Hi Marta,

A regional water company and two county road departments are about to tender for a rubber-tracked robot chassis. They want a driven base to carry their own instruments through culverts and along embankments where they'd rather not send people. Reckon on 300 a year. The lowest bid that meets the schedule wins, so aim for €2,000 a unit to build. Their own mechanics must be able to change tracks and wheels with hand tools.

It carries 50 kg on top, runs on 24 V with 240 W of rated drive power, and lasts an hour on a charge. Loaded, it should do 0.75 m/s on the level, climb short 30 degree banks, and stay put on them when the power goes. Stones of 50 mm must pass under the belly, and the instruments mustn't be rattled to bits. It has to get through a 550 mm gap and lie on a 750 mm van shelf. Keep it under 22 kg with the battery, and the loading surface no higher than 250 mm. It lives outdoors in rain and mud, but doesn't wade. They insist on an emergency stop on top, and on driving it from their own computer over serial or CAN. Their kit bolts down with four M5 on 81 x 360 mm, a scanner with four M3 on a 70 mm circle, and a Raspberry Pi on 58 x 49 mm.

You know the shop: we cut, fold, weld and turn metal. There's no money for injection tools; one simple press mould is the most I can pay for. The tumbler only takes small parts.

---

**What the bank asks of the drives**

I budget 17.3 kg for the robot with its battery, so 67.3 kg laden; my running sum of the pieces is nearer 20 kg, so I check the slope with 70 kg. On 30 degrees that pulls back with 70 x 9.81 x 0.5 = 343 N, or 172 N a track. The sprocket is 74.4 mm across and the track's cord runs 2 mm outside it, so the lever is 39.2 mm and each sprocket needs 6.7 N m before rolling losses. A laden turn on the spot takes 7 to 10 N m by my estimate. Both are short efforts.

240 W means two 120 W motors, one a track, and the robot steers by their difference. Brushed motors at 3,150 rpm through 15:1 give 120 / 330 x 15 x 0.9 = 4.9 N m lasting. Held to 15 A against 6.5 A rated, they give 11.3 N m briefly. Twelve track pitches make 246 mm a turn, and 210 rpm makes 0.86 m/s.

The gearing must also hold the bank with the power off. A worm stage that locks itself is under 50% efficient, so the lasting torque would drop below 2.7 N m. I take a hypoid stage at 90% and a spring-applied brake of 0.6 N m on the motor, which is 9 N m at the sprocket. Even 40 degrees needs only 8.3 N m at the budget mass, or 8.7 at 70 kg.

The same brakes settle how far ahead the front wheels stand. If the power goes on the way down a 30 degree bank, they pull with 2 x 9 / 0.0392 = 459 N while 70 x 9.81 x cos 30 = 595 N presses on the ground. With a nose no longer than the tail, the front wheels would stand about 160 mm ahead of the laden centre of gravity, and the tail would lift once that centre is above 595 x 160 / 459 = 207 mm, barely over the deck. So the front wheels, sprockets and hull nose stand four track pitches, 82 mm, further forward. By my estimate that leaves 232 mm, and allows 595 x 232 / 459 = 301 mm before gear drag. It costs nearly a quarter more torque in a laden turn, and about a kilogram.

**Two drives in one hull**

The hull is 250 mm wide outside and 247 inside. Each motor with brake and encoder reaches 186 mm from the gearbox's axis, so two in line across the hull would need 372 mm. Staggered motors with chains would fit, but add two chains to tension and guard. Right-angle gearboxes let the motors lie along the hull, and the 50 mm boxes sit side by side.

The track pulls 78 mm outboard of the outer bearing, and I don't want that load in a bought gearbox. A turned aluminium housing carries a 15 mm shaft in two 6202 bearings 43 mm apart. Peak pull is 11.3 / 0.0392 = 288 N; with about 120 N of track tension, some 410 N. The outer bearing sees 2.8 times that, 1.15 kN, against a static rating of about 3.7 kN. The gearbox passes only torque, through a key.

**Hull and deck**

At 300 a year the hull has to come off the laser and the press brake. Aluminium would be lighter, but 22 kg leaves room for steel, which is cheaper and easier to weld this thin. So the cost aim decides it: 1.5 mm S355, a folded tub with nose and tail welded in. The floor sits 63 mm up. The deck lies at 205 mm on a rim all round and on a cross beam, and lifts off with four star knobs. With the whole 490 N in the middle of the 225 mm beam, the moment is 490 x 225 / 4 = 27.6 N m. The section there, less a 9 mm hole, has a modulus of about 154 mm³, so the stress is 180 MPa against a yield of 355.

Sheets too big for the tumbler get their exposed edges broken 0.3 mm on the mill before coating. Six 6 mm holes drain the floor.

**Keeping the wheels down**

Five wheels fixed to the frame would be cheapest, but one stone would then lift a whole side and jolt the instruments. I spring four a side on bell cranks: two 2.5 mm aluminium plates on a bronze bush, with a tension spring from the top of the arm down to the frame. This keeps the springs low, mostly between the two 2 mm side plates. A pin in an arc slot stops each arm both ways.

The fifth wheel stands on a fixed leg, which also holds the track tensioner. The hull therefore pitches about that wheel, and the front spring must be the stiffest: 11.7 N/mm, against 3.1 for the rest. I estimate 120 N on the front wheel under the payload, and 200 N when it meets its stop. It moves 8.4 mm; the other three move about 20. Between the first two wheels the track spans 171 mm, and a stone can push it up there.

Each side frame hangs on eight 55 mm standoffs. I estimate 10 N m at the root of the front one in a laden turn, too much for bare 1.5 mm sheet, so 4 mm aluminium plates back the wall. Seven standoffs go onto clinch studs in these plates. The front one's axis lies 4.5 mm from its plate's edge, too near for a stud, so a screw from inside holds it. To stay shut, this M5 joint needs about 6 kN of preload, near yield in stainless, so a stronger one must be worked out.

**Track, wheels and tension**

The one mould goes to the track: natural rubber, 80 mm wide with 75 cleats, pressed round an aramid band. Lugs along both edges drive and guide it, and a middle row of horns keeps it from being thrown. Wheels, idlers and sprockets are turned from nylon rod, and the sprockets' pockets milled, so they need no moulds. Each wheel is a pair of discs on flanged F608 bearings, and a circlip holds the bearing even if the nylon swells.

With the sprocket in front, driving ahead tightens the top run, and the idler can see twice the pull, about 600 N. An M5 jack screw pushes the idler's block. Its nut rests on a hard stop under that load, while a spring of about 15 N/mm takes up 2 mm of slack as the front wheel rises.

**Power, stop and wiring**

A bought 24 V, 10 Ah pack feeds a power board, two driver boards and a controller. The stop button opens the loop that holds the main relay, and the brakes close. Releasing it starts nothing until a command comes. Serial and CAN sockets are left free for the customer. All leads stay inside the hull, and no board lies under an open hole in the deck.

**Building and mending it**

The hull is welded and coated first. Backing plates and standoffs follow, then each gearmotor with its housing, lowered in and slid out through the wall; shaft, bearings, circlip and seal go in from outside. The side frames are built on the bench with springs, wheels and idlers, and bolted on whole. Hubs, sprockets, tracks, electrics and deck come last. To change a track, the mechanic runs the idler in 12 mm, takes off its outer disc and works the loop off. That needs only hex keys; a new wheel bearing also takes circlip pliers and a vice.

**Check**

- 50 kg: to be tested. It holds on paper at rest if the deck beds on its rim; a jolt of 2 g takes the beam just past yield, so it must be deeper. Held only at its knobs, I estimate that its side lip would start to yield at about 430 N, so the rim must be flat.
- 24 V and 240 W: met, 2 x 120 W at 24 V.
- 0.75 m/s on the level: met, 0.86 at rated torque.
- 30 degree bank: the brakes can hold it, 9 N m against 6.7. Climbing has the torque briefly, 11.3 against 6.7 plus losses. Both need a grip of tan 30 = 0.58; how long before the motors overheat, and that grip on wet grass, are to be tested. Lasting torque alone manages about 20 degrees. Nose down, with the load in the middle of the deck, the laden centre of gravity must stay below 289 mm, so tall payloads are out, and the buyer must be asked about theirs. With the gears' 10% loss the brakes pull 510 N, which allows only 595 x 232 / 510 = 271 mm, so 289 fails on paper. A 0.5 N m brake would allow 325 mm and still hold 7.5 N m, but isn't in the model yet. Drag in the tracks adds to the pull, so this is to be tested too: with its centre of gravity at 289 mm, the robot must keep its tail down when the power is cut halfway down such a bank. Backing down, the last wheels stand only 207 mm behind that centre, which allows 595 x 207 / 510 = 241 mm, so taller loads must go down nose first. Going up nose first, full torque pulls with 2 x 11.3 / 0.0392 = 577 N and would lift the nose once that centre is above 595 x 207 / 577 = 213 mm, so the firmware must bring the speed up gently; this too is to be tested.
- One hour: missed at full rated torque, where 14.1 A, with brakes and stop loop, empties the pack in 43 minutes. The hour needs an average under 10 A, to be tested, or a 15 Ah pack.
- 50 mm stones: met on hard ground, but only just: 63 mm unladen, and about 53 at the front edge with the front arms on their stops. Cleat wear eats into that, and where the tracks sink into mud, the belly may touch, so the hull must stand higher.
- Gentle ride: to be tested. There are no dampers, and the fixed rear wheel passes its knocks straight on; springing it, or soft mounts, must be worked out.
- 550 mm gap and 750 mm shelf: met, 460 wide and 723 long with the idler fully out.
- 250 mm loading height: met, 205.
- 22 kg: not settled. My sum, about 20.2, is 17% over my own budget and only 8% under the limit; to be weighed.
- Rain and mud: to be tested. The hull drains but is not sealed, and the open deck holes over battery and brakes need plugs.
- Emergency stop: fitted on top; its circuit is to be tested.
- The three hole patterns: met, drawn at 81 x 360, 70 and 58 x 49 mm.
- Driving over serial or CAN: to be tested. The sockets are planned, but the boards are still blanks and the firmware has still to be written.
- Hand tools: not shown until their mechanics have tried it.
- €2,000: not costed; to be priced before the bid. The folded steel hull, turned nylon, single mould and brushed motors serve it.

One more weakness: a kerb above about 80 mm meets the hull's nose before the cleats. At the tail the track leads the hull by 46 mm, so higher steps are better tried backwards.

design.py (build123d, millimetres) builds the pieces and their assembly, and ends with product, the parts list, where each made piece names the folder of its shop programs. Its other words: bodies: what moves as one, the first standing still; joins: how the copies of a body hold; joints: a tree, each at 0 in the pose drawn; stops: copies that meet at the end of a range; couples: gears, screws, belts and cables; followers: pushed along until they touch; rolls: how it runs on the floor; springs: their two ends; cables: drawn only; order: each copy with the way it comes from, and how far; show: about six seconds of the product at work; along: threaded on before the wire is fixed; bends: pressed aside as the other moves; carries: the load of its use; yearly: how many are made in a year; spec: the ratings, loads, sizes and flows of such a product; drives: what moves each axis; tools: tool points with their payload. Part 1 of 2:

FILE: design.py
"""Rubber-tracked robot chassis. x across (+x is its left), the nose toward -y, y = 0 amid the deck."""
import math
from collections import defaultdict

from build123d import *


# ---- Hull
sheet_t, bend_r = 1.5, 1.5  # cut edges on the outside and at the rim are broken by edge_break before coating
bend_out = bend_r + sheet_t
hull_x, hull_y = 125, 295  # half width, and from the middle to the tail
nose_reach = 82.1  # the nose is longer by four pitches of the track, so that the brakes don't lift the tail on a bank
floor_z, top_z, deck_z = 63, 188, 205
top_y, floor_y = 265, 258  # where the chamfers leave top and floor
brow_z, chin_z = 161.5, 91  # where they meet the end walls
rim_x, rim_y, rim_z = 114, 201, deck_z - sheet_t
wall_x, rim_in_x, rim_in_y, floor_top = hull_x - sheet_t, rim_x - sheet_t, rim_y - sheet_t, floor_z + sheet_t
relief = 1.5
side_holes = [(-234 + 100 * i, 167) for i in range(6)]  # for accessories
nose_cap_y, nose_cap_hole = -234 - nose_reach, 16
handle_x, handle_z = 60, 132  # machine handle, holes 120 apart
handle_w, handle_h, handle_out, handle_bar, handle_gap, handle_foot = 136, 22, 40, 5, 104, 12
deck_x, deck_y, deck_lip, deck_hole = 120, 207, 6.5, 6
knob_x, knob_y = 86, 194
deck_cap_x, deck_cap_y, deck_cap_hole = 96, -33, 25
lug_l, lug_w, lug_t = 40, 16, 5
doubler_t = 4  # plates inside the walls, under the drives and the standoffs
doubler_x = wall_x - doubler_t
beam_y, beam_pitch, beam_screw_z = 5, 24, 195
beam_w, beam_h, beam_tab = 48, 14, 18
stiffener_ys, stiffener_w, stiffener_h, stiffener_foot = (-35, 181), 32, 14, 12
drain_x, drain_ys, drain_d = 105, (-240 - nose_reach, 65, 240), 6  # each bay of the floor drains
scanner_y, scanner_r = -33, 35
stud_d = 5  # clinch studs M5, which the standoffs screw onto
clear = {3: 3.4, 4: 4.5, 5: 5.5, 6: 6.6}  # clearance holes
clinch = {3: (4.2, 6.3, 1.5), 4: (5.4, 7.9, 2), 6: (8.7, 11, 4)}  # clinch nuts: shank, body, height

# ---- Panel
panel_y, panel_l, panel_w = 237, 214, 52
panel_z = top_z + sheet_t
panel_screws = [(x, y) for x in (-98, 98) for y in (-21, 21)]
stop_x, meter_x, charge_x, rocker_x = 63, 14, -33, -63
antenna_x, antenna_y, spare_y = 85, 9, -7
stop_d, charge_d, sma_d = 19, 16, 6.35  # M19x1, GX16 and SMA 1/4-36 barrels
meter_cut, rocker_cut = (58, 28), (22, 30)
stop_stroke, rocker_swing = 3, 16

# ---- Running gear; u is measured outward from the middle of a track
track_x, track_w = 190, 80
belt_t, cleat_h, cleat_count, pip_d, pip_h = 4, 5.5, 75, 2.2, 0.3
cord_t, cord_w, cord_rib = 0.8, 76, (1.2, 10)
drive_lug_u, drive_lug_w, drive_lug_h, horn_h = 26, 5.5, 4.5, 11
wheel_d, idler_d, disc_t = 57, 78, 9.5
wheel_sink = 0.3  # into the rubber
wheel_z = pip_h + cleat_h + belt_t + wheel_d / 2 - wheel_sink
sprocket_at, idler_at, last_wheel_at = (-248 - nose_reach, 114), (292, 115), (190, wheel_z)
pivot_ys, pivot_z = (-143 - nose_reach, -54, 39, 132), 84
arm_axle, arm_pin, arm_ties = (-24, wheel_z - pivot_z), (-30.5, 32.5), [(4.5, -14.5), (-8.5, 9)]  # from the pivot
arm_stop, arm_anchor = (10.5, 12.5), (-61, -14)  # in the frame, from the pivot
front_anchor = (-64, -13)  # it lies on a standoff, which the front wheel must clear on its stop
arm_swing, front_swing = 33, 16
leg_bolts, leg_ties = [(214, 86), (234, 90), (218, 130)], [(205, 70.5), (221.5, 65.5)]
lobe_bolt, frame_boss_r = (146.5, 50.5), 6
idler_ties = [(286, idler_at[1] + way * 13.5) for way in (1, -1)]  # they join the side plates behind the idler's discs
arm_t, arm_gap, plate_t, plate_gap = 2.5, 10, 2, 16
leg_t = (plate_gap - arm_gap) / 2  # the leg fills the frame, and is clamped with it
arm_u, plate_u = arm_gap / 2 + arm_t, plate_gap / 2 + plate_t  # their outer faces
pin_d, pin_play, anchor_d, groove_d, groove_w = 8, 0.05, 7, 5.8, 2.15
anchor_lip_d = 6.6  # the closed eyes of the six lighter springs slip over it
pilot_d, pilot_hole, pilot_cut, pilot_l = 6, 6.1, 6.3, plate_t - 0.2  # on the spacers that the standoffs' screws pass through
bush_d, bush_collar, bush_l = 11, 14, plate_gap - 0.2
cut_play = 0.5  # in laser-cut slots
axle_d, axle_hole, sleeve_d, cap_h = 8, 8.1, 11, 3.5
wheel_bearing, shaft_bearing = (8, 12.5, 22, 7), (15, 21.4, 35, 11)  # F608 and 6202: bore, inner ring, outside, width
wheel_flange_d, wheel_flange_t = 25, 1.5  # the F608's flange, on the inner side
wheel_clip, shaft_clip = (26.2, 1.2, 2.7, 4.2), (37, 1.5, 3.4, 5.4)  # DIN 472, 25 and 35: groove, thickness, ring, lugs
clip_play = 0.1  # in the groove's width
bearing_u = arm_u + arm_gap
wheel_u = bearing_u + wheel_bearing[3]
axle_l, axle_thread = 2 * wheel_u - 0.5, 10
standoff_d, standoff_l, standoff_thread = 10, track_x - plate_u - hull_x, 12
standoff_af, standoff_hex_l = 9, 6  # for a socket, at the frame's end
# Wire, coils, stretch as fitted. The hull pitches about the fixed last wheel, so the front wheel bears most: 120 N under the payload,
# at nearly half its travel (11.7 N/mm; 200 N on its stop). The other three bear 30 to 40 N at a tenth of theirs (3.1 N/mm).
spring_d, spring_sizes = 9.8, {"Front spring": (1.9, 23, 3), "Spring": (1.5, 29, 4)}
tension_head_y, tension_l, tension_pitch, tension_range = 169, 80, 0.8, (-12, 5)
abutment_y, abutment_h, abutment_t = 220, 16, 5  # its front face
# The track is set so that the abutment just meets its front stop. As the front wheel rises, this spring (15 N/mm, 120 N) takes up the slack.
recoil, recoil_d, recoil_wire, recoil_coils, recoil_l, recoil_free, recoil_window = 2, 15, 2, 5, 18, 26, 12
block_w, block_h, block_front, block_back, block_socket_d = 15, 18, 50, 10, 5.3
block_socket = tension_head_y + tension_l - idler_at[0] + block_front

# ---- Drive
sprocket_d, sprocket_w, sprocket_teeth = 74.4, 78, 12  # twelve pitches of the track go round it on the cord's line
pocket_w, pocket_h, pocket_u = 7.5, 6, drive_lug_u - 1
waist_d, waist_w, recess_d, recess_u = 49, 25, 50, 19
hub_d, hub_flange_d, hub_flange_t, hub_pcd, hub_x, hub_vent = 25, 48, 3, 38, 136, 5
hub_bore_l, hub_relief_d, hub_disc_t = 45, 20.5, 1.5  # the broach runs out in the relief, and a disc shuts it
hub_l = track_x + recess_u - hub_x
cross_bolt_x, cross_bolt_seat = 146, 11
mount_r, mount_angles = 29, (90, 210, 330)
housing_d, housing_flange_t, housing_x, boss_d = 70, 12, 61, 42
gearbox_flange_d, gearbox_flange_t, gearbox_r, gearbox_angles, gearbox_w = 66, 7, 26.5, (30, 150, 270), 50
spigot_d, spigot_l, driver_hole_d = 28, 2.5, 9
shaft_d, shaft_collar_d, shaft_key_d, shaft_from, shaft_to, seat_fit = shaft_bearing[0], 18, 11, 14, 182, 0.01
seal_w, shaft_clip_x = 5, 118
inner_bearing_x, outer_bearing_x = housing_x + spigot_l + 0.5, shaft_clip_x - 0.2 - shaft_bearing[3]  # 43 apart: 2.8 times the track's load on the outer one
key_l, shaft_keys = 25, {"Gearbox key": (4, 2.5, shaft_key_d, 36), "Hub key": (5, 3, shaft_d, 166)}  # DIN 6885: width, depth, shaft, place
motor_rise, can_d, can_end, brake_d, brake_end, encoder_d, encoder_end = 25, 63, 148, 58, 174, 40, 186
motor_watts, motor_rpm, gear_ratio, gear_efficiency = 120, 3150, 15, 0.9  # a hypoid stage
brake_torque = 0.6  # N m on the motor: 9 N m a sprocket, where the laden robot needs 8.7 on 40 degrees
rated_amps, peak_amps = 6.5, 15
rated_torque = motor_watts / (motor_rpm * math.pi / 30) * gear_ratio * gear_efficiency
peak_torque = rated_torque * peak_amps / rated_amps  # a laden turn on the spot takes 7 to 10 N m, for a short time

# ---- Inside; no board lies under an open hole of the deck
tray_t, tray_x, tray_from, tray_to, tray_corner, tray_screw_x = 2, 110, -60, 188, (50, 23), 25
tray_z = floor_top + stiffener_h
tray_top, board_t, post_h = tray_z + tray_t, 1.6, 10
board_z = tray_z + post_h
battery_size, battery_y, pad_t, pad_squeeze = (135, 75, 70), 134, 6, 2
battery_z = tray_top + pad_t - pad_squeeze
clamp_w, clamp_foot, clamp_lip, clamp_play = 40, 18, 16, 1
clamp_x = battery_size[0] / 2 + clamp_play + sheet_t
clamp_screw_x = clamp_x + 10
receiver_size, receiver_z = (47, 26, 15), 115  # on the tail wall
cable_clip_ys, cable_clip_z, cable_clip_room, cable_clip_wall = (100, 155), 137, (23, 5), 1.5
board_inset = 4
board_size = {"Power board": (116, 64), "Driver board": (82, 64), "Controller board": (92, 64)}
board_at = {"Power board": [(-50, 60, 0)], "Driver board": [(76, -17, 90), (-76, -17, 270)], "Controller board": [(62, 60, 0)]}
# Keyed sockets: middle, turn, pitch, poles. XT60 and XT30 carry power, JST VH the charging current, PH the meter's and XH the rest.
sockets = {
    "Power board": {"battery": (-49, 0, 90, 7.2, 2), "switch": (-15, 16, 0, 7.2, 2), "right drive": (48.5, 8, 180, 5, 2), "left drive": (48.5, 20, 180, 5, 2),
                    "charge": (-38, -26, 0, 3.96, 2), "meter": (-16, -27, 0, 2, 2), "stop": (0, -27, 0, 2.5, 2), "logic": (24, -27, 0, 2.5, 5)},
    "Driver board": {"supply": (-35, -7, 270, 5, 2), "motor": (0, 27, 0, 5, 2), "brake": (26, 23.5, 0, 2.5, 2), "signal": (0, -27.5, 0, 2.5, 6)},
    "Controller board": {"supply": (-41, -13, 90, 2.5, 5), "right driver": (-27, -27, 0, 2.5, 6), "right encoder": (-9, -27, 0, 2.5, 4),
                         "left encoder": (9, -27, 0, 2.5, 4), "left driver": (27, -27, 0, 2.5, 6), "receiver": (30, 27, 0, 2.5, 3)},
}

LOW = (Align.CENTER, Align.CENTER, Align.MIN)
HIGH = (Align.CENTER, Align.CENTER, Align.MAX)


def polar(r, degrees):
    return r * math.cos(math.radians(degrees)), r * math.sin(math.radians(degrees))


def plus(a, b):
    return tuple(p + q for p, q in zip(a, b))


def heading(a, b):
    return math.degrees(math.atan2(b[1] - a[1], b[0] - a[0]))


def four(x, y):
    return [(i * x, j * y) for i in (1, -1) for j in (1, -1)]


def outline(corners):
    """A face through corners (x, y) or (x, y, radius)."""
    points, arcs = [Vector(c[0], c[1]) for c in corners], []
    for i, (corner, p) in enumerate(zip(corners, points)):
        r = corner[2] if len(corner) > 2 else 0
        back, ahead = (points[i - 1] - p).normalized(), (points[(i + 1) % len(points)] - p).normalized()
        half = math.radians(back.get_angle(ahead)) / 2
        reach = r / math.tan(half)
        arcs.append((p + back * reach, p + (back + ahead).normalized() * (r / math.sin(half) - r), p + ahead * reach) if r else (p,))
    edges = []
    for arc, after in zip(arcs, arcs[1:] + arcs[:1]):
        if len(arc) == 3:
            edges.append(Edge.make_three_point_arc(*arc))
        edges.append(Edge.make_line(arc[-1], after[0]))
    face = Face(Wire(edges))
    return face if face.normal_at().Z > 0 else -face


def strip(line):
    """The section of a bent sheet that lies to the left of line."""
    points = [Vector(*p) for p in line]
    ways = [(b - a).normalized() for a, b in zip(points, points[1:])]
    near, far = [], []
    for p, a, b in zip(points, ways[:1] + ways, ways + ways[-1:]):
        turn = a.cross(b).Z
        radii = (0, 0) if abs(turn) < 1e-6 else (bend_out, bend_r) if turn > 0 else (bend_r, bend_out)
        q = p + Vector(0, 0, 1).cross(a + b) * (sheet_t / (1 + a.dot(b)))
        near.append((p.X, p.Y, radii[0]))
        far.append((q.X, q.Y, radii[1]))
    return outline(near + far[::-1])


def turned(profile):
    """A round piece about Z from its half section (radius, z)."""
    with BuildPart() as piece:
        with BuildSketch(Plane.XZ):
            add(outline(profile))
        revolve(axis=Axis.Z)
    return piece.part


def band(d, z0, z1, c0=0.0, c1=0.0):
    """One diameter of a half section from z0 to z1, chamfered at either end; a negative chamfer opens a bore."""
    way = math.copysign(1, z1 - z0)
    start = [(d / 2 - c0, z0), (d / 2, z0 + way * abs(c0))] if c0 else [(d / 2, z0)]
    end = [(d / 2, z1 - way * abs(c1)), (d / 2 - c1, z1)] if c1 else [(d / 2, z1)]
    return start + end


# ---------------------------------------------------------------- Hull

end_line = [(-rim_y, rim_z), (-rim_y, top_z), (-top_y, top_z), (-hull_y, brow_z), (-hull_y, chin_z), (-floor_y - 1, floor_z + 0.5)]
nose_line = end_line[:2] + [(y - nose_reach, z) for y, z in end_line[2:]]
stops_at = [plus((y, pivot_z), arm_stop) for y in pivot_ys]
anchors_at = [plus((y, pivot_z), arm_anchor if i else front_anchor) for i, y in enumerate(pivot_ys)]
standoffs_at = [anchors_at[0], *stops_at, *leg_bolts]
studs_at = {"Motor plate": standoffs_at[1:3], "Wall doubler": standoffs_at[3:]}
front_standoff_at = standoffs_at[0]  # too near the motor plate's edge for a clinch stud: a screw from inside clamps plate and wall to it
mounts_at = [plus(sprocket_at, polar(mount_r, a)) for a in mount_angles]
beam_screw_ys = (beam_y - beam_pitch / 2, beam_y + beam_pitch / 2)


def make_hull_tub():
    """Floor, side walls, ledges and side rims in one folded sheet."""
    wall_foot = floor_z + bend_out
    (chin_y, _), (toe_y, toe_z) = end_line[-2:]
    foot_y = -toe_y + (toe_y - chin_y) * (wall_foot - toe_z) / (chin_z - toe_z)
    notch_z = top_z - bend_out - 1.5
    half = [(foot_y, wall_foot), (hull_y, chin_z, bend_out), (hull_y, brow_z, bend_out), (top_y, top_z, bend_out), (rim_y + relief, top_z),
            (rim_y + relief, notch_z, 0.7), (rim_y, notch_z, 0.7), (rim_y, top_z - bend_out)]
    wall = outline(half + [(-c[0] - nose_reach * (c[0] > rim_y + relief), *c[1:]) for c in half[::-1]])
    with BuildPart() as tub:
        with BuildSketch(Plane.XZ):
            add(strip([(-rim_x, rim_z), (-rim_x, top_z), (-hull_x, top_z), (-hull_x, floor_z), (hull_x, floor_z), (hull_x, top_z), (rim_x, top_z), (rim_x, rim_z)]))
        extrude(amount=rim_y, both=True)
        with BuildSketch(Plane.XZ.offset(nose_reach / 2)):
            add(strip([(-hull_x, wall_foot + 1), (-hull_x, floor_z), (hull_x, floor_z), (hull_x, wall_foot + 1)]))
        extrude(amount=floor_y + nose_reach / 2, both=True)
        with BuildSketch(Plane.YZ.offset(wall_x), Plane.YZ.offset(-hull_x)):
            add(wall)
        extrude(amount=sheet_t)
        with BuildSketch(Plane.YZ):
            for places, d in (([sprocket_at], boss_d + 0.3), (mounts_at, clear[6]), (standoffs_at, clear[5]),
                              (side_holes, clear[4]), ([(y, beam_screw_z) for y in beam_screw_ys], clear[4])):
                with Locations(*places):
                    Circle(d / 2)
        extrude(amount=hull_x + 1, both=True, mode=Mode.SUBTRACT)
        with Locations(*[(x, y, floor_top) for x in (drain_x, -drain_x) for y in drain_ys]):
            Hole(drain_d / 2, sheet_t)
    return tub.part


def hull_end(way, wall_hole):
    """Rim, top, chamfers and end wall; way is -1 at the nose."""
    line = nose_line if way < 0 else [(-y, z) for y, z in end_line[::-1]]
    root, ear, notch = rim_y + bend_r, rim_y + 0.2, rim_y + bend_r + 1.5
    with BuildPart() as end:
        with BuildSketch(Plane.YZ):
            add(strip(line))
        extrude(amount=wall_x, both=True)
        with BuildSketch(Plane.XY.offset(top_z - sheet_t)):
            for s in (1, -1):
                add(outline([(s * rim_in_x, 0), (s * rim_in_x, way * notch, 0.7), (s * rim_x, way * notch, 0.7), (s * rim_x, way * root), (s * hull_x, way * root), (s * hull_x, 0)]))
        extrude(amount=deck_z, mode=Mode.SUBTRACT)
        with Locations(*[(s * (rim_x + wall_x) / 2, way * (root + ear) / 2, top_z) for s in (1, -1)]):
            Box(wall_x - rim_x, root - ear, sheet_t, align=HIGH)
        with Locations(*[(x, way * hull_y - nose_reach * (way < 0), handle_z) for x in (handle_x, -handle_x)]):
            Cylinder(wall_hole / 2, 4 * sheet_t, rotation=(90, 0, 0), mode=Mode.SUBTRACT)
    return end.part


def make_hull_nose():
    with BuildPart() as nose:
        add(hull_end(-1, 10))
        with BuildSketch(Plane.XY.offset(top_z)):
            with Locations((0, nose_cap_y)):
                Circle(nose_cap_hole / 2)
                with GridLocations(31, 24, 2, 2):  # camera foot
                    Circle(clear[3] / 2)
        extrude(amount=-sheet_t, mode=Mode.SUBTRACT)
    return nose.part


def make_hull_tail():
    with BuildPart() as tail:
        add(hull_end(1, clinch[6][0]))
        with BuildSketch(Plane.XY.offset(top_z)):
            with Locations((0, panel_y)):
                RectangleRounded(panel_l - 30, panel_w - 16, 3)
                with Locations(*panel_screws):
                    Circle(clinch[3][0] / 2)
        extrude(amount=-sheet_t, mode=Mode.SUBTRACT)
    return tail.part


def make_floor_stiffener():
    a, b, h = stiffener_w / 2, stiffener_w / 2 + stiffener_foot, stiffener_h
    with BuildPart() as hat:
        with BuildSketch(Plane.YZ):
            add(strip([(b, sheet_t), (a, sheet_t), (a, h), (-a, h), (-a, sheet_t), (-b, sheet_t)]))
        extrude(amount=hull_x - bend_out - 0.5, both=True)
        with Locations((tray_screw_x, 0, h), (-tray_screw_x, 0, h)):
            Hole(clinch[4][0] / 2)
    return hat.part


def make_knob_lug():
    """Welded into a corner of the rim, which is its origin."""
    with BuildPart() as lug:
        with BuildSketch():
            add(outline([(0, 0), (-lug_l, 0), (-lug_l, -lug_w, 6), (0, -lug_w)]))
            with Locations((knob_x - rim_in_x, knob_y - rim_in_y)):
                Circle(2.5, mode=Mode.SUBTRACT)  # M5
        extrude(amount=lug_t / 2, both=True)
    return lug.part


def make_motor_plate():
    """Spreads the track's pull and the front standoffs' moment over the wall; drawn in y, z."""
    with BuildPart() as plate:
        with BuildSketch():
            add(outline([(y - nose_reach * (y < -30), z, 4) for y, z in ((-290, 92), (-256, 66.5), (-190, 66.5), (-120, 82), (-30, 82), (-30, 112), (-120, 116), (-215, 156), (-290, 156))]))
            for places, d in (([sprocket_at], boss_d + cut_play), (mounts_at, clear[6]), ([front_standoff_at], clear[5]), (studs_at["Motor plate"], stud_d)):
                with Locations(*places):
                    Circle(d / 2, mode=Mode.SUBTRACT)
        extrude(amount=doubler_t)
    return plate.part


def make_wall_doubler():
    """Backs the wall under the five rear standoffs; drawn in y, z."""
    with BuildPart() as plate:
        with BuildSketch():
            add(outline([(35, 79, 4), (246, 79, 4), (246, 142, 4), (204, 142, 4), (180, 120, 4), (35, 120, 4)]))
            with Locations(*studs_at["Wall doubler"]):
                Circle(stud_d / 2, mode=Mode.SUBTRACT)
        extrude(amount=doubler_t)
    return plate.part


def pan(x, y, x_drop, y_drop, x_width=None, y_width=None):
    """A sheet with its top at z = 0 and four edges turned down; the flanges at x and y are x_width and y_width wide."""
    with BuildPart() as piece:
        with BuildSketch(Plane.XZ):
            add(strip([(x, -x_drop), (x, 0), (-x, 0), (-x, -x_drop)]))
        extrude(amount=x_width / 2 if x_width else y - bend_out - 1, both=True)
        with BuildSketch(Plane.YZ):
            add(strip([(y, -y_drop), (y, 0), (-y, 0), (-y, -y_drop)]))
        extrude(amount=y_width / 2 if y_width else x - bend_out - 1, both=True)
    return piece.part


def make_deck():
    with BuildPart() as deck:
        add(pan(deck_x, deck_y, deck_lip, deck_lip))
        with BuildSketch(Plane.XY.offset(-bend_out)):  # the lips close up at the corners
            with GridLocations(2 * deck_x - sheet_t, 0, 2, 1):
                Rectangle(sheet_t, 2 * (deck_y - sheet_t - 0.2))
            with GridLocations(0, 2 * deck_y - sheet_t, 1, 2):
                Rectangle(2 * (deck_x - sheet_t - 0.2), sheet_t)
        extrude(amount=bend_out - deck_lip)
        with Locations(*four(knob_x, knob_y)):
            Hole(deck_hole / 2)
        with Locations(*four(40.5, 180)):  # payload, M5
            Hole(deck_hole / 2)
        with Locations((deck_cap_x, deck_cap_y), (-deck_cap_x, deck_cap_y)):
            Hole(deck_cap_hole / 2)
        with Locations((0, scanner_y)), PolarLocations(scanner_r, 4):
            Hole(clear[3] / 2)
        with Locations((0, 126.5)), GridLocations(58, 49, 2, 2):  # Raspberry Pi pattern
            Hole(clear[3] / 2)
        with Locations((32.5, 196), (-32.5, 196)):
            Hole(clear[3] / 2)
    return deck.part


def make_cross_beam():
    """Bears the middle of the deck."""
    with BuildPart() as beam:
        add(pan(rim_in_x, beam_w / 2, beam_tab, beam_h))
        with Locations(*[(0, y - beam_y, beam_screw_z - rim_z) for y in beam_screw_ys]):
            Cylinder(clinch[4][0] / 2, 2 * rim_x, rotation=(0, 90, 0), mode=Mode.SUBTRACT)
        with Locations((0, scanner_y + scanner_r - beam_y)):  # room for the nut under the scanner's rear hole
            Hole(4.5)
    return beam.part


handle_a, handle_b = handle_w / 2, handle_gap / 2
handle_corners = [(handle_a, 0), (handle_a, 21, 3), (handle_b, handle_out, 3), (-handle_b, handle_out, 3), (-handle_a, 21, 3), (-handle_a, 0),
                  (-handle_b, 0), (-handle_b, handle_out - handle_bar, 5.5), (handle_b, handle_out - handle_bar, 5.5), (handle_b, 0)]
handle_pocket = 13


def make_handle():
    with BuildPart() as handle:
        with BuildSketch():
            add(outline(handle_corners))
        extrude(amount=handle_h / 2, both=True)
        with BuildSketch(Plane.XZ.offset(-handle_foot)):  # wells for the screw heads, open to the ends
            for s in (1, -1):
                with Locations((s * (handle_x + 10), 0)):
                    SlotCenterToCenter(20, handle_pocket)
        extrude(amount=-handle_out, mode=Mode.SUBTRACT)
        with Locations((handle_x, 0, 0), (-handle_x, 0, 0)):
            Cylinder(clear[6] / 2, 2 * handle_out, rotation=(90, 0, 0), mode=Mode.SUBTRACT)
    return handle.part


def make_panel():
    with BuildPart() as panel:
        with BuildSketch():
            RectangleRounded(panel_l, panel_w, 3)
            for places, d in ((panel_screws, clear[3]), ([(stop_x, 0)], stop_d + 0.2), ([(charge_x, 0)], charge_d + 0.2),
                              ([(x, y) for x in (antenna_x, -antenna_x) for y in (antenna_y, spare_y)], 6.5)):
                with Locations(*places):
                    Circle(d / 2, mode=Mode.SUBTRACT)
            for x, (a, b) in ((meter_x, meter_cut), (rocker_x, rocker_cut)):
                with Locations((x, 0)):
                    Rectangle(a + 0.3, b + 0.3, mode=Mode.SUBTRACT)
        extrude(amount=sheet_t)
    return panel.part


def board_holes(name):
    return four(*(size / 2 - board_inset for size in board_size[name]))


posts_at = [plus((x, y), hole[::-1] if turn % 180 else hole) for name, spots in board_at.items() for x, y, turn in spots for hole in board_holes(name)]
tray_screws = [(x, y) for x in (tray_screw_x, -tray_screw_x) for y in stiffener_ys]
clamp_screws = [(x, battery_y) for x in (clamp_screw_x, -clamp_screw_x)]


def make_tray():
    """Its rear corners are cut to pass the knob lugs."""
    half = [(tray_x, tray_from, 4), (tray_x, tray_to - tray_corner[1], 6), (tray_x - tray_corner[0], tray_to, 6)]
    with BuildPart() as tray:
        with BuildSketch():
            add(outline(half + [(-x, y, r) for x, y, r in half[::-1]]))
            for places, d in ((posts_at, clinch[3][0]), (tray_screws, clear[5]), (clamp_screws, clinch[4][0])):
                with Locations(*places):
                    Circle(d / 2, mode=Mode.SUBTRACT)
        extrude(amount=tray_t)
    return tray.part


clamp_h = battery_z + battery_size[2] + sheet_t - tray_top


def make_battery_clamp():
    x, y, low = clamp_x, battery_size[1] / 2 + clamp_play + sheet_t, sheet_t - clamp_h
    with BuildPart() as clamp:
        with BuildSketch(Plane.XZ):
            add(strip([(x + clamp_foot, low), (x, low), (x, 0), (-x, 0), (-x, low), (-x - clamp_foot, low)]))
        extrude(amount=clamp_w / 2, both=True)
        with BuildSketch(Plane.YZ):
            add(strip([(y, -clamp_lip), (y, 0), (-y, 0), (-y, -clamp_lip)]))
        extrude(amount=clamp_w / 2, both=True)
        with Locations((clamp_screw_x, 0, 0), (-clamp_screw_x, 0, 0)):
            Hole(clear[5] / 2)
    return clamp.part


def make_battery_pad():
    with BuildPart() as pad:
        with BuildSketch():
            RectangleRounded(battery_size[0] - 5, battery_size[1] - 5, 5)
        extrude(amount=pad_t)
    return pad.part


def bare_board(name):
    with BuildPart() as board:
        with BuildSketch():
            Rectangle(*board_size[name])
            with Locations(*board_holes(name)):
                Circle(1.6, mode=Mode.SUBTRACT)
        extrude(amount=board_t)
    return board.part


def make_power_board():
    return bare_board("Power board")


def make_driver_board():
    return bare_board("Driver board")


def make_controller_board():
    return bare_board("Controller board")


# ---------------------------------------------------------------- Side frames; plates are drawn in y, z

spacers_at = [*[(y, pivot_z) for y in pivot_ys], lobe_bolt, *idler_ties]


def side_plate(standoff_hole):
    lobe_z, crown_z, back_z = 62.5, 93.5, 111
    second = anchors_at[1][0]
    arches = [((anchors_at[0][0] + second - nose_reach) / 2, crown_z, 60), (second - nose_reach, lobe_z, 7), (second, lobe_z, 7)]
    for (y, _), (after, _) in zip(anchors_at[1:], anchors_at[2:]):
        arches += [((y + after) / 2, crown_z, 60), (after, lobe_z, 7)]
    edge = [(-217 - nose_reach, 72, 5), (anchors_at[0][0], lobe_z, 6), *arches, (108, 84, 42), (142, 42, 5), (154, 44, 5), (178, 73, 45), (238, 83, 20), (270, 94, 20), (310, 103, 8),
            (310, 127, 8), (262, 130), (202, 130, 2), (193, back_z, 2), (-164 - nose_reach, back_z, 60), (-194 - nose_reach, 92, 30)]
    windows = [
        [(y - nose_reach, z, r) for y, z, r in ((-175, 90, 0.5), (-158, 92, 30), (-138, 90, 1), (-140, 100, 1), (-156, 99, 20))],
        [(-114, 77, 2), (-102, 88, 40), (-81, 94, 1.5), (-84, 100, 1.5), (-116, 100, 3), (-123, 88, 2)],
        [(-21, 77, 2), (2, 93, 55), (37, 94, 1.5), (35, 100, 1.5), (-27, 100, 3), (-34, 88, 2)],
        [(71, 77, 2), (93, 89, 45), (119, 82, 1.5), (112, 100, 2), (71, 100, 3), (63, 86, 2)],
        [(122, 88, 1.5), (135, 91, 1.5), (135, 99, 1.5), (118, 99, 1.5)],
        *[[(y, 112, 0.8), (y + 3.5, 112, 0.8), (y + 10, 123, 0.8), (y + 6.5, 123, 0.8)] for y in (215, 225, 235)],
    ]
    with BuildPart() as plate:
        with BuildSketch():
            add(outline(edge))
            with Locations(leg_bolts[-1], *idler_ties):
                Circle(frame_boss_r)
            for window in windows:
                add(outline(window), mode=Mode.SUBTRACT)
            with Locations(*spacers_at, *anchors_at[1:]):
                Circle(clear[4] / 2, mode=Mode.SUBTRACT)
            with Locations(*standoffs_at):
                Circle(standoff_hole / 2, mode=Mode.SUBTRACT)
            with Locations((-161 - nose_reach, 104.5), (-82, 105.5), (-74, 101), (-62.5, 93), (-18, 105.5), (96, 105.5), (154, 77)):  # spare holes
                Circle(2, mode=Mode.SUBTRACT)
            with Locations(plus(idler_at, (sum(tension_range) / 2, 0))):
                SlotOverall(tension_range[1] - tension_range[0] + sleeve_d + 0.2, sleeve_d + cut_play, mode=Mode.SUBTRACT)
        extrude(amount=plate_t)
    return plate.part


def make_side_plate():
    return side_plate(clear[4])


def make_inner_side_plate():
    """It locates the spacers that have no thread by their pilots."""
    return side_plate(pilot_cut)


countersink_d = 6.8


def tied_plate(face, t, ties, way):
    """A plate of an arm or leg, countersunk on the side that way points to."""
    with BuildPart() as plate:
        extrude(face, amount=way * t, dir=(0, 0, 1))
        for y, z in ties:
            with Locations(Plane((y, z, way * t), z_dir=(0, 0, way))):
                CounterSinkHole(clear[3] / 2, countersink_d / 2, counter_sink_angle=90)
    return plate.part


def arm_plate(swing, way):
    """A bell crank about the origin; its arc slot stops it both ways."""
    stop_r, stop_angle = math.hypot(*arm_stop), heading((0, 0), arm_stop)
    short = math.degrees((cut_play - 0.05) / stop_r)  # the slot is wider than the pin, but no longer than its way
    with BuildSketch() as crank:
        add(outline([(-37, 27, 5), (-37, 39, 5.5), (-10, 39, 45), (24, 15, 30), (18, -20, 48), (-22, -57.5, 8), (-36, -44.5, 7), (-12, -24, 22), (-14, 16, 16)]))
        for places, d in (([(0, 0)], bush_d), ([arm_axle], axle_hole), ([arm_pin], clear[4])):
            with Locations(*places):
                Circle(d / 2, mode=Mode.SUBTRACT)
        SlotArc(Edge.make_circle(stop_r, start_angle=stop_angle + short, end_angle=stop_angle + swing - short), pin_d + 2 * cut_play, mode=Mode.SUBTRACT)
        add(outline([(-19, 28, 0.7), (-5, 23.5, 0.7), (-5, 29, 0.7), (-16, 32.5, 0.7)]), mode=Mode.SUBTRACT)
        add(outline([(-7, -9, 0.7), (-5, -19, 0.7), (0, -10, 0.7)]), mode=Mode.SUBTRACT)
    return tied_plate(crank.sketch, arm_t, arm_ties, way)


def make_arm_plate():
    return arm_plate(arm_swing, 1)


def make_mirrored_arm_plate():
    return arm_plate(arm_swing, -1)


def make_front_arm_plate():
    return arm_plate(front_swing, 1)


def make_mirrored_front_arm_plate():
    return arm_plate(front_swing, -1)


abutment_at = (abutment_y, idler_at[1])


def leg_plate(way):
    """Carries the last wheel. The tension screw's abutment slides in its slot."""
    with BuildSketch() as leg:
        add(outline([(178, 37.5, 7), (192, 25.5, 8), (228, 60, 20), (244, 94, 7), (229.5, 102, 3), (229.5, 127, 6), (222, 136, 6), (213, 136, 6), (198, 122, 4), (198, 66, 30)]))
        for places, d in ((leg_bolts, pilot_hole), ([last_wheel_at], axle_hole)):
            with Locations(*places):
                Circle(d / 2, mode=Mode.SUBTRACT)
        with Locations(abutment_at):
            Rectangle(abutment_t + recoil, abutment_h + cut_play, align=(Align.MIN, Align.CENTER), mode=Mode.SUBTRACT)
            Rectangle(recoil_l, recoil_window, align=(Align.MAX, Align.CENTER), mode=Mode.SUBTRACT)
    return tied_plate(leg.sketch, leg_t, leg_ties, way)


def make_leg_plate():
    return leg_plate(1)


def make_mirrored_leg_plate():
    return leg_plate(-1)


edge_break, plain_bore = 0.3, 4.3


def spacer(d, length, bore, collar=None, groove=False):
    """A round spacer about the origin, with a collar between the arm plates or a groove for a spring's hook."""
    a, b, g = length / 2, arm_gap / 2, groove_w / 2
    if collar:
        outside = band(d, -a, -b, edge_break) + band(collar, -b, b) + band(d, b, a, 0, edge_break)
    elif groove:
        outside = band(d, -a, -g, edge_break) + band(groove_d, -g, g) + band(d, g, a, 0, edge_break)
    else:
        outside = band(d, -a, a, edge_break, edge_break)
    return turned(outside + band(bore, a, -a))


frame_u = plate_gap / 2


def piloted_spacer(shoulder, outside):
    """A plain-bored spacer whose pilot, below z = shoulder, reaches into the inner side plate."""
    tip = -frame_u - pilot_l
    return turned(band(pilot_d, tip, shoulder, edge_break) + outside + band(plain_bore, outside[-1][1], tip))


def make_frame_spacer():
    return spacer(pin_d - pin_play, plate_gap, 4)  # M4; also the arms' pivot pin


def make_stop_spacer():
    return piloted_spacer(-frame_u, band(pin_d, -frame_u, frame_u, 0, edge_break))


def make_spring_anchor():
    return spacer(anchor_lip_d, plate_gap, 4, groove=True)  # M4


def make_front_anchor():
    """The front spring's closed eye slips on from the outer end, up to the shoulder"""
    foot, g = 2 - frame_u, groove_w / 2
    return piloted_spacer(-frame_u, band(pin_d, -frame_u, foot) + band(anchor_d, foot, -g) + band(groove_d, -g, frame_u))


def make_leg_spacer():
    """Its ends stay short of the side plates' faces, so that the screw clamps the leg plates on its collar."""
    b = arm_gap / 2
    return piloted_spacer(-b, band(sleeve_d, -b, b) + band(pilot_d, b, frame_u - 0.2, 0, edge_break))


def make_spring_pin():
    """Its thin end goes through a spring's closed eye, up to the shoulder"""
    b, g = arm_gap / 2, groove_w / 2
    return turned(band(anchor_d, -b, -g, edge_break) + band(groove_d, -g, b) + band(4, b, -b))  # M4


def make_arm_spacer():
    return spacer(6, arm_gap, 3)  # M3


def make_pivot_bush():
    return spacer(bush_d - pin_play, bush_l, pin_d, collar=bush_collar)


def make_axle_sleeve():
    return spacer(sleeve_d, arm_gap, axle_hole)


leg_sleeve_l = bearing_u - frame_u


def make_leg_sleeve():
    return spacer(sleeve_d, leg_sleeve_l, axle_hole)


def make_abutment():
    """The tension screw's nut; it stands in the slots of the leg plates."""
    with BuildPart() as abutment:
        with BuildSketch():
            RectangleRounded(plate_gap - cut_play, abutment_h, 0.5)
            Circle(2.5, mode=Mode.SUBTRACT)  # M5
        extrude(amount=abutment_t)
    return abutment.part


def make_recoil_spring():
    return ring(recoil_d - 2 * recoil_wire, recoil_d, 0, recoil_l)


tap_drill = {3: 2.5, 4: 3.3, 5: 4.2, 6: 5}


def tapped_end(size, depth):
    """The half section of a blind thread: radius and depth below its mouth."""
    core, end = tap_drill[size] / 2, depth + 3
    return [(size / 2, 0), (size / 2, depth), (core, depth), (core, end), (0, end + core * math.tan(math.radians(20)))]


def tapped_rod(d, length, low, high, depth):
    return turned(band(d, 0, length, edge_break, edge_break) + [(r, length - z) for r, z in tapped_end(high, depth)] + tapped_end(low, depth)[::-1])


def standoff_blank():
    return tapped_rod(standoff_d, standoff_l, stud_d, 4, standoff_thread)


def make_standoff():
    with BuildPart() as standoff:
        add(standoff_blank())
        with BuildSketch(Plane.XY.offset(standoff_l)):
            Circle(standoff_d)
            RegularPolygon(standoff_af / 2, 6, major_radius=False, mode=Mode.SUBTRACT)
        extrude(amount=-standoff_hex_l, mode=Mode.SUBTRACT)
    return standoff.part


def make_axle():
    return tapped_rod(axle_d, axle_l, 4, 4, axle_thread)  # F608 seats


cap_outside = [(sleeve_d / 2, 0), (sleeve_d / 2, 1), (3.75, 1), (3.75, cap_h)]


def make_axle_cap():
    return turned(cap_outside + band(plain_bore, cap_h, 0))


disc_edge, disc_grip = 0.8, 0.09
disc_seat_d, disc_well_d = wheel_bearing[2] - disc_grip, wheel_flange_d + 0.1
disc_groove = (-wheel_bearing[3], -wheel_bearing[3] - wheel_clip[1] - clip_play)


def disc_section(d):
    """Outside and bore of a wheel disc. The F608 sits tight and flush; its flange, between a shoulder and a circlip, takes the track's side thrust both ways."""
    shoulder = wheel_flange_t - wheel_bearing[3]
    return (band(d, -disc_t, 0, disc_edge, disc_edge),
            band(disc_seat_d, 0, shoulder, 0, -edge_break) + band(disc_well_d, shoulder, disc_groove[0]) + band(wheel_clip[0], *disc_groove)
            + band(disc_well_d, disc_groove[1], -disc_t, 0, -edge_break))


def make_road_wheel():
    outside, bore = disc_section(wheel_d)
    return turned(outside + bore)


def make_idler():
    outside, bore = disc_section(idler_d)
    return turned(outside + bore)


def make_tension_block():
    """The idler's axle lies along Z; the screw pushes along X."""
    with BuildPart() as block:
        with Locations(((block_back - block_front) / 2, 0)):
            Box(block_front + block_back, block_h, block_w)
        Hole(axle_hole / 2)
        with Locations(Plane((-block_front, 0, 0), z_dir=(-1, 0, 0))):
            Hole(block_socket_d / 2, block_socket)  # the screw's tip bears on its floor
    return block.part


hook_reach = {name: (groove_d + wire) / 2 + 0.05 for name, (wire, _, _) in spring_sizes.items()}  # the loops go round the pins
spring_l = {name: math.dist(arm_pin, anchor) + 2 * hook_reach[name] for name, anchor in (("Front spring", front_anchor), ("Spring", arm_anchor))}


def tension_spring(name):
    """A loop at each end; its length is taken in the middle of the wire."""
    wire, length, first_coil = spring_sizes[name][0], spring_l[name], hook_reach[name] + anchor_d / 2 + 0.05
    r = (spring_d - wire) / 2
    with BuildPart() as spring:
        add(ring(spring_d - 2 * wire, spring_d, first_coil, length - first_coil))
        with Locations((0, 0, r), (0, 0, length - r)):
            Torus(r, wire / 2, rotation=(90, 0, 0))
        with Locations((r, 0, length / 2)):
            Cylinder(0.45 * wire, length - 2 * r)
        Box(2 * spring_d, 2 * spring_d, length, align=LOW, mode=Mode.INTERSECT)
    return spring.part


def make_spring():
    return tension_spring("Spring")


def make_front_spring():
    return tension_spring("Front spring")


# ---------------------------------------------------------------- Track and drive

track_wheels = [(sprocket_at, sprocket_d / 2), (plus((pivot_ys[0], pivot_z), arm_axle), wheel_d / 2 - wheel_sink), (last_wheel_at, wheel_d / 2 - wheel_sink),
                (idler_at, idler_d / 2)]


def track_line(depth):
    """The loop that lies depth outside the rims: an arc round each wheel, and the straight to the next."""
    after = track_wheels[1:] + track_wheels[:1]
    leaves = [heading(a, b) - math.degrees(math.acos((r - s) / math.dist(a, b))) for (a, r), (b, s) in zip(track_wheels, after)]
    edges = []
    for (a, r), (b, s), on, off in zip(track_wheels, after, leaves[-1:] + leaves, leaves):
        edges.append(Edge.make_three_point_arc(*[plus(a, polar(r + depth, t)) for t in (on, on + (off - on) % 360 / 2, off)]))
        edges.append(Edge.make_line(plus(a, polar(r + depth, off)), plus(b, polar(s + depth, off))))
    return edges


cleat_pitch = sum(edge.length for edge in track_line(belt_t / 2)) / cleat_count


def cleat_places(shift=0):
    """Even steps along the cord; each plane has X along the track and Z outward."""
    edges, run, planes = track_line(belt_t / 2), (2 + shift) % cleat_pitch, []
    for edge in edges:
        while run < edge.length:
            way = edge.tangent_at(run / edge.length)
            planes.append(Plane(edge.position_at(run / edge.length), x_dir=way, z_dir=(way.Y, -way.X, 0)))
            run += cleat_pitch
        run -= edge.length
    return planes


def track_tooth(u, root, tip, high):
    """A cleat, or with a negative height a lug or guide horn."""
    with BuildPart() as tooth:
        for z, size in ((belt_t / 2 - 0.5, root), (belt_t / 2 + abs(high), tip)):
            with BuildSketch(Plane((0, u, math.copysign(z, high)))):
                Rectangle(*size)
        loft(ruled=True)
    return tooth.part


def track_layer(t, width):
    with BuildPart() as layer:
        with BuildSketch():
            add(Face(Wire(track_line((belt_t + t) / 2)), [Wire(track_line((belt_t - t) / 2))]))
        extrude(amount=width / 2, both=True)
    return layer.part


def track_cord():
    return track_layer(cord_t, cord_w)


def make_track():
    """Rubber, pressed round the aramid band that carries the pull."""
    # It is drawn and moulded as it lies round the wheels, not as a round ring
    lug_l = track_w / 2 - 0.5 - drive_lug_u
    teeth = [track_tooth(0, (8.5, track_w - 1), (5, 62), cleat_h), track_tooth(0, (6, 22), (3, 14), -horn_h)]
    teeth += [track_tooth(s * (drive_lug_u + lug_l / 2), (drive_lug_w, lug_l), (3, lug_l - 1.5), -drive_lug_h) for s in (1, -1)]
    with BuildPart() as track:
        add(track_layer(belt_t, track_w))
        for tooth in teeth:
            with Locations(*cleat_places()):
                add(tooth)
        with Locations(*[place.offset(belt_t / 2 + cleat_h) for place in cleat_places()]):
            Cylinder(pip_d / 2, pip_h, align=LOW)
        # The band lies taut on ribs of the mould, which leave these dents beside the wheels' paths
        with Locations(*cleat_places(cleat_pitch / 2)), GridLocations(0, drive_lug_u + cord_rib[1] / 2, 1, 3):
            Box(*cord_rib, belt_t, align=HIGH, mode=Mode.SUBTRACT)
        add(track_cord(), mode=Mode.SUBTRACT)
    return track.part


hub_bolt_angles = (0, 120, 240)


def make_sprocket():
    a, b = sprocket_w / 2, waist_w / 2
    with BuildPart() as sprocket:
        add(turned(band(sprocket_d, -a, -b, 0.5) + band(waist_d, -b, b) + band(sprocket_d, b, a, 0, 0.5)
                   + band(recess_d, a, recess_u, -1) + band(hub_d, recess_u, -recess_u) + band(recess_d, -recess_u, -a, 0, -1)))
        with BuildSketch(Plane.XY.offset(pocket_u), Plane((0, 0, -pocket_u), x_dir=(1, 0, 0), z_dir=(0, 0, -1))):  # pockets for the track's drive lugs
            with PolarLocations(sprocket_d / 2, sprocket_teeth):
                SlotOverall(2 * pocket_h, pocket_w)
        extrude(amount=a - pocket_u, mode=Mode.SUBTRACT)
        with Locations(*[polar(hub_pcd / 2, t) for t in hub_bolt_angles]):
            Hole(plain_bore / 2)
    return sprocket.part


hub_outside = band(hub_d - 0.1, 0, hub_l, 0.5) + band(hub_flange_d, hub_l, hub_l + hub_flange_t, 0, edge_break)
hub_cross_z, spot_face_d, hub_keyway_r = cross_bolt_x - hub_x, 8, shaft_d / 2 + 2.3


def make_hub():
    """The key carries the torque; the cross bolt only keeps the hub on the shaft."""
    with BuildPart() as hub:
        add(turned(hub_outside + band(hub_relief_d, hub_l + hub_flange_t, hub_bore_l) + band(shaft_d, hub_bore_l, 0, 0, -0.5)))
        Box(hub_keyway_r, shaft_keys["Hub key"][0], hub_bore_l, align=(Align.MIN, Align.CENTER, Align.MIN), mode=Mode.SUBTRACT)
        with PolarLocations(hub_pcd / 2, 6):
            Cylinder(plain_bore / 2, 2 * hub_l, align=LOW, mode=Mode.SUBTRACT)
        with Locations(Plane((0, hub_d / 2, hub_cross_z), z_dir=(0, 1, 0))):
            Hole(2)  # M4 in the far wall
            CounterBoreHole(plain_bore / 2, spot_face_d / 2, hub_d / 2 - cross_bolt_seat, hub_d / 2)
    return hub.part


def make_hub_disc():
    with BuildPart() as disc:
        with BuildSketch():
            Circle(hub_flange_d / 2)
            Circle(hub_vent / 2, mode=Mode.SUBTRACT)
            with PolarLocations(hub_pcd / 2, 6):
                Circle(clear[4] / 2, mode=Mode.SUBTRACT)
        extrude(amount=hub_disc_t)
    return disc.part


shaft_slip = 0.03
collar_from = inner_bearing_x + shaft_bearing[3]
shaft_outside = (band(shaft_key_d - shaft_slip, shaft_from, housing_x, 0.5) + band(shaft_d + seat_fit, housing_x + 1.5, collar_from)
                 + band(shaft_collar_d, collar_from, outer_bearing_x) + band(shaft_d + seat_fit, outer_bearing_x, shaft_clip_x)
                 + band(shaft_d - shaft_slip, shaft_clip_x + 1, shaft_to, 0, 0.5))


def make_drive_shaft():
    """z is the distance from the robot's middle. A 6202 seat on each side of the collar, and two DIN 6885 keyways."""
    with BuildPart() as shaft:
        add(turned([(0, shaft_from), *shaft_outside, (0, shaft_to)]))
        for width, depth, d, x in shaft_keys.values():
            with BuildSketch(Plane.YZ.offset(d / 2 - depth)):
                with Locations((0, x)):
                    SlotOverall(key_l, width, rotation=90)
            extrude(amount=width, mode=Mode.SUBTRACT)
        with Locations((0, 0, cross_bolt_x)):
            Cylinder(clear[4] / 2, 2 * shaft_d, rotation=(90, 0, 0), mode=Mode.SUBTRACT)
    return shaft.part


housing_waist = (housing_x + gearbox_flange_t, doubler_x - housing_flange_t)
housing_groove, housing_seat_d = (shaft_clip_x + shaft_clip[1] + clip_play, shaft_clip_x), shaft_bearing[2] + seat_fit

housing_outside = (band(gearbox_flange_d, housing_x, housing_waist[0], 1) + band(boss_d, *housing_waist) + band(housing_d, housing_waist[1], doubler_x, 0, 1)
                   + band(boss_d, doubler_x, hull_x, 0, 0.5))
housing_bore = (band(housing_seat_d, hull_x, housing_groove[0], -0.5) + band(shaft_clip[0], *housing_groove) + band(housing_seat_d, shaft_clip_x, inner_bearing_x)
                + band(spigot_d, inner_bearing_x, housing_x))


def make_bearing_housing():
    """z is the distance from the robot's middle. The shaft slides in from outside with both 6202s, up to a shoulder; a circlip and a seal follow."""
    with BuildPart() as housing:
        add(turned(housing_outside + housing_bore))
        with Locations(*[(*polar(gearbox_r, t), doubler_x) for t in gearbox_angles]):  # the gearbox's screws are put in and driven through the wall flange
            CounterBoreHole(clear[5] / 2, driver_hole_d / 2, housing_flange_t, doubler_x - housing_x)
        with Locations(*[(*polar(mount_r, t), doubler_x) for t in mount_angles]):
            Hole(3, housing_flange_t)  # M6
    return housing.part


# ---------------------------------------------------------------- Bought parts

def hexagon(across, z0, z1):
    with BuildPart() as prism:
        with BuildSketch(Plane.XY.offset(z0)):
            RegularPolygon(across / 2, 6, major_radius=False)
        extrude(amount=z1 - z0)
    return prism.part


def cap_screw(d, length):
    head, key = {3: (5.5, 2.5), 4: (7, 3), 5: (8.5, 4), 6: (10, 5)}[d]
    with BuildPart() as screw:
        add(turned([(0, -length), *band(d, -length, 0, d / 10), *band(head, 0, d, 0, d / 10), (0, d)]))
        add(hexagon(key, 0.45 * d, d), mode=Mode.SUBTRACT)
    return screw.part


def countersunk_screw():
    with BuildPart() as screw:
        add(turned([(0, -6), *band(3, -6, -1.86, 0.3), (3.36, 0), (0, 0)]))
        add(hexagon(2, -1.3, 0), mode=Mode.SUBTRACT)
    return screw.part


def ring(bore, d, z0, z1):
    return turned(band(d, z0, z1) + band(bore, z1, z0))


def nut(bore, across, high):
    with BuildPart() as piece:
        add(hexagon(across, 0, high))
        Hole(bore / 2)
    return piece.part


def lock_nut(d, across, body, high):
    with BuildPart() as piece:
        add(nut(d, across, body))
        add(ring(d, across - 0.5, body, high))
    return piece.part


def clinch_nut(d):
    shank, body, high = clinch[d]
    return turned(band(shank, -0.9, 0) + band(body, 0, high) + band(d, high, -0.9))


def inner_ring(bearing):
    return ring(bearing[0], bearing[1], 0, bearing[3])


def outer_ring(bearing):
    _, inner, d, width = bearing
    seal = d - 3.2
    return turned(band(d, 0, width) + band(seal, width, width - 0.3) + band(inner + 0.2, width - 0.3, 0.3) + band(seal, 0.3, 0))


def flanged_ring():
    with BuildPart() as outer:
        add(outer_ring(wheel_bearing))
        add(ring(wheel_bearing[2] - 1, wheel_flange_d, 0, wheel_flange_t))
    return outer.part


def clinch_stud(length):
    return turned([(0, 0), *band(stud_d, 0, length, 0, 0.6), (0, length)])


def circlip(size):
    """DIN 472, as it sits in its groove."""
    groove, t, wide, lug = size
    with BuildPart() as clip:
        with BuildSketch():
            Circle(groove / 2)
            Circle(groove / 2 - wide, mode=Mode.SUBTRACT)
            with PolarLocations(groove / 2 - lug / 2 - 0.6, 2, -28, 112):
                Circle(lug / 2)
                Circle(1, mode=Mode.SUBTRACT)
            with Locations((groove / 2, 0)):
                Rectangle(groove / 2, groove / 5, mode=Mode.SUBTRACT)
        extrude(amount=t)
    return clip.part


def shaft_seal():
    """Its lip leans outward, against the dirt."""
    r, lip = shaft_bearing[2] / 2 + 0.03, shaft_d / 2 - 0.2
    return turned([(r, 0), (r, seal_w), (lip + 0.6, seal_w), (lip, seal_w - 0.8), (lip + 1, 1), (lip + 3, 1), (lip + 3, seal_w - 1.5), (r - 2, seal_w - 1.5), (r - 2, 0)])


def key(name):
    with BuildPart() as piece:
        with BuildSketch(Plane.YZ):
            SlotOverall(key_l, shaft_keys[name][0], rotation=90)
        extrude(amount=shaft_keys[name][0])
    return piece.part


gearbox_x, gearbox_thread = housing_x - gearbox_w / 2, 10


def gearmotor_case():
    """The output along Z; motor, brake and encoder along X. Both faces are alike, so it serves either side."""
    a = gearbox_w / 2
    with BuildPart() as case:
        Cylinder(32, gearbox_w)
        with Locations(Plane((0, motor_rise, 0), z_dir=(1, 0, 0))):
            add(turned([(0, -31), *band(32, -31, 34, 3), *band(can_d - 3, 34, 42), *band(can_d, 42, can_end, 0, 2), *band(brake_d, can_end, brake_end, 0, 1),
                        *band(encoder_d, brake_end, encoder_end, 0, 2), (0, encoder_end)]))
        Cylinder(spigot_d / 2 - 0.03, 2 * (a + spigot_l))
        Hole(10.1)
        with Locations((0, 0, a - 0.5), Plane((0, 0, 0.5 - a), z_dir=(0, 0, -1))):
            Cylinder(11, 2 * spigot_l, align=LOW, mode=Mode.SUBTRACT)
        for way in (1, -1):
            with Locations(*[Plane((*polar(gearbox_r, t), way * a), z_dir=(0, 0, way)) for t in gearbox_angles]):
                Hole(2.5, gearbox_thread)  # M5
    return case.part


def gearmotor_output():
    with BuildPart() as sleeve:
        Cylinder(10, gearbox_w - 3)
        Hole(shaft_key_d / 2)
        Box(shaft_key_d / 2 + 1.8, shaft_keys["Gearbox key"][0] + 0.04, gearbox_w, align=(Align.MIN, Align.CENTER, Align.CENTER), mode=Mode.SUBTRACT)
    return sleeve.part


knob_stud = 10


def star_knob():
    with BuildPart() as knob:
        with BuildSketch(Plane.XY.offset(5.5)) as star:
            Circle(12.5)
            with PolarLocations(13, 7):
                Circle(3.2, mode=Mode.SUBTRACT)
            fillet(star.vertices(), 1)
        extrude(amount=5)
        Cylinder(6.5, 5.5, align=LOW)
        Cylinder(2.5, knob_stud, align=HIGH)
        with Locations((0, 0, 10.5)):
            Hole(6.5, 0.8)
    return knob.part


def blanking_cap(hole):
    r = hole / 2
    return turned([(0, -4), (r - 0.8, -4), (r + 0.4, -sheet_t - 0.6), (r + 0.4, -sheet_t), (r, -sheet_t), (r, 0), (r + 2, 0), (r + 2, 0.5), (r, 1), (0, 1)])


def solder_lugs(pitch, z):
    with BuildPart() as lugs:
        with Locations((pitch / 2, 0, z), (-pitch / 2, 0, z)):
            Box(0.8, 4, 6, align=HIGH)
    return lugs.part


stop_deep, charge_deep, meter_deep, rocker_deep, sma_deep, lug_pitch = 28, 12, 13, 20, 12, 8


def stop_body():
    with BuildPart() as body:
        add(turned([(0, -stop_deep), *band(17, -stop_deep, -14), *band(stop_d, -14, 0), *band(26, 0, 2, 0, 0.5), *band(23, 2, 10, 0, 0.5), *band(12, 10, 0), (0, 0)]))
        add(solder_lugs(lug_pitch, -stop_deep))
    return body.part


def stop_head():
    z = 10 + stop_stroke
    with BuildPart() as head:
        add(turned([(0, stop_stroke + 1), *band(11.9, stop_stroke + 1, z), (11.5, z), (12, z + 4), (13.5, z + 5, 1), (13.5, z + 10.5, 3), (0, z + 12)]))
        with Locations((0, 0, z)), PolarLocations(15, 18):  # grip flutes
            Cylinder(2.1, 12, align=LOW, mode=Mode.SUBTRACT)
    return head.part


def charge_socket():
    with BuildPart() as body:
        add(turned([(0, -charge_deep), *band(charge_d, -charge_deep, 0), *band(19, 0, 2), *band(charge_d, 2, 9), *band(12, 9, 1), (0, 1)]))
        add(solder_lugs(lug_pitch, -charge_deep))
    return body.part


def dust_cap():
    with BuildPart() as cap:
        add(turned([(0, 9), *band(charge_d - 0.5, 9, 2), *band(20, 2, 9), *band(23, 9, 12, 0, 0.8), *band(16, 12, 11.4), (0, 11.4)]))
        with Locations((0, 11, 9)):
            Cylinder(4, 2, align=LOW)
        with BuildSketch(Plane.YZ):  # the tether
            with Locations((-12, 7)):
                SlotOverall(16, 9.6)
                SlotOverall(13.6, 7.2, mode=Mode.SUBTRACT)
            with Locations((-9, 7)):
                Rectangle(20, 20, align=(Align.MIN, Align.CENTER), mode=Mode.SUBTRACT)
        extrude(amount=2, both=True)
    return cap.part


def snap_case(cut, bezel, deep):
    """A case that snaps into the panel by two barbs."""
    with BuildPart() as case:
        with BuildSketch():
            RectangleRounded(*bezel[:2], 1.5)
        extrude(amount=bezel[2])
        Box(*cut, deep, align=HIGH)
        with BuildSketch(Plane.YZ):
            y = cut[1] / 2
            add(outline([(y + 0.6, -sheet_t), (-y - 0.6, -sheet_t), (-y, -7), (y, -7)]))
        extrude(amount=5, both=True)
        add(solder_lugs(lug_pitch, -deep))
    return case.part


def meter():
    with BuildPart() as case:
        add(snap_case(meter_cut, (62, 33, 2.5), meter_deep))
        with Locations((0, 0, 2.5)):
            Box(46, 20, 0.5, align=HIGH, mode=Mode.SUBTRACT)
    return case.part


def rocker_case():
    with BuildPart() as case:
        add(snap_case(rocker_cut, (28, 35, 5), rocker_deep))
        with Locations((0, 0, 5)):
            Box(19.2, 26, 12, align=HIGH, mode=Mode.SUBTRACT)
    return case.part


def rocker():
    with BuildPart() as piece:
        with BuildSketch(Plane.YZ):
            add(outline([(-11.5, -2), (11.5, -2), (11, 7, 1), (0, 8, 20), (-10, 11.5, 1)]))
        extrude(amount=9.5, both=True)
    return piece.part


def rocker_cover():
    """A soft clear boot, through which the rocker is pressed."""
    with BuildPart() as cover:
        with BuildSketch():
            RectangleRounded(21.4, 28, 1.5)
        extrude(amount=7.6)
        fillet(cover.edges().group_by(Axis.Z)[-1], 1)
        with BuildSketch():
            RectangleRounded(25, 32, 1.5)
        extrude(amount=0.6)
        with BuildSketch():
            RectangleRounded(20.2, 26.8, 0.9)
        extrude(amount=7, mode=Mode.SUBTRACT)
    return cover.part


def sma_socket():
    with BuildPart() as socket:
        add(turned([(0, -sma_deep), *band(4, -sma_deep, -sheet_t - 2), *band(sma_d, -sheet_t - 2, 8), (0, 8)]))
        add(hexagon(8, -sheet_t - 2, -sheet_t))
    return socket.part


def antenna():
    return turned([(0, 8), *band(sma_d, 8, 2.5), *band(11, 2.5, 15, 0.5, 0.5), *band(9.5, 15, 16), *band(11, 16, 28, 0.5), (5.2, 28), (5.2, 45), (4, 75), (3.9, 102),
                   (4.2, 103), (4.2, 111.5, 3), (0, 111.5)])


def cable_clip():
    (wide, high), wall = cable_clip_room, cable_clip_wall
    with BuildPart() as clip:
        Box(19, wide + 2 * wall, wall, align=LOW)
        Box(10, wide + 2 * wall, high + 2 * wall, align=LOW)
        with Locations((0, 0, wall)):
            Box(10, wide, high, align=LOW, mode=Mode.SUBTRACT)
    return clip.part


def box(size, corner):
    with BuildPart() as piece:
        with BuildSketch():
            RectangleRounded(*size[:2], corner)
        extrude(amount=size[2])
    return piece.part


# ---------------------------------------------------------------- Where each copy sits, and the order of assembly

# Cap screws and countersunk screws that have no lock nut are set with medium thread lock.
places, bodies = defaultdict(list), defaultdict(list)
joins, joints, couples, followers, stops, springs, drives, bends = ([] for _ in range(8))
X, UP, DOWN, FORE, AFT = [1, 0, 0], [0, 0, 1], [0, 0, -1], [0, -1, 0], [0, 1, 0]


def put(name, place, body="hull"):
    places[name].append(place)
    bodies[body].append(f"{name}-{len(places[name])}")
    return bodies[body][-1]


def across(x, at, way=1, spin=0):
    """A place whose Z lies along way * x; spin turns it from +y toward +z."""
    return Plane((x, *at), x_dir=(0, *polar(1, spin)), z_dir=(way, 0, 0)).location


def flipped(x, y, z):
    return Location((x, y, z), (180, 0, 0))


def step(copies, way=None, travel=30):
    """way: a direction, or 1 or -1 along x."""
    copies = [copies] if isinstance(copies, str) else list(copies)
    return {"put": copies} if way is None else {"put": copies, "from": [way, 0, 0] if way in (1, -1) else way, "travel": travel}


def group(name, steps, way, travel):
    return [{"group": name, "steps": steps}, step("@" + name, way, travel)]


def pressed(name, spots, into):
    copies = [put(name, spot) for spot in spots]
    joins.extend([copy, into, "press"] for copy in copies)
    return copies
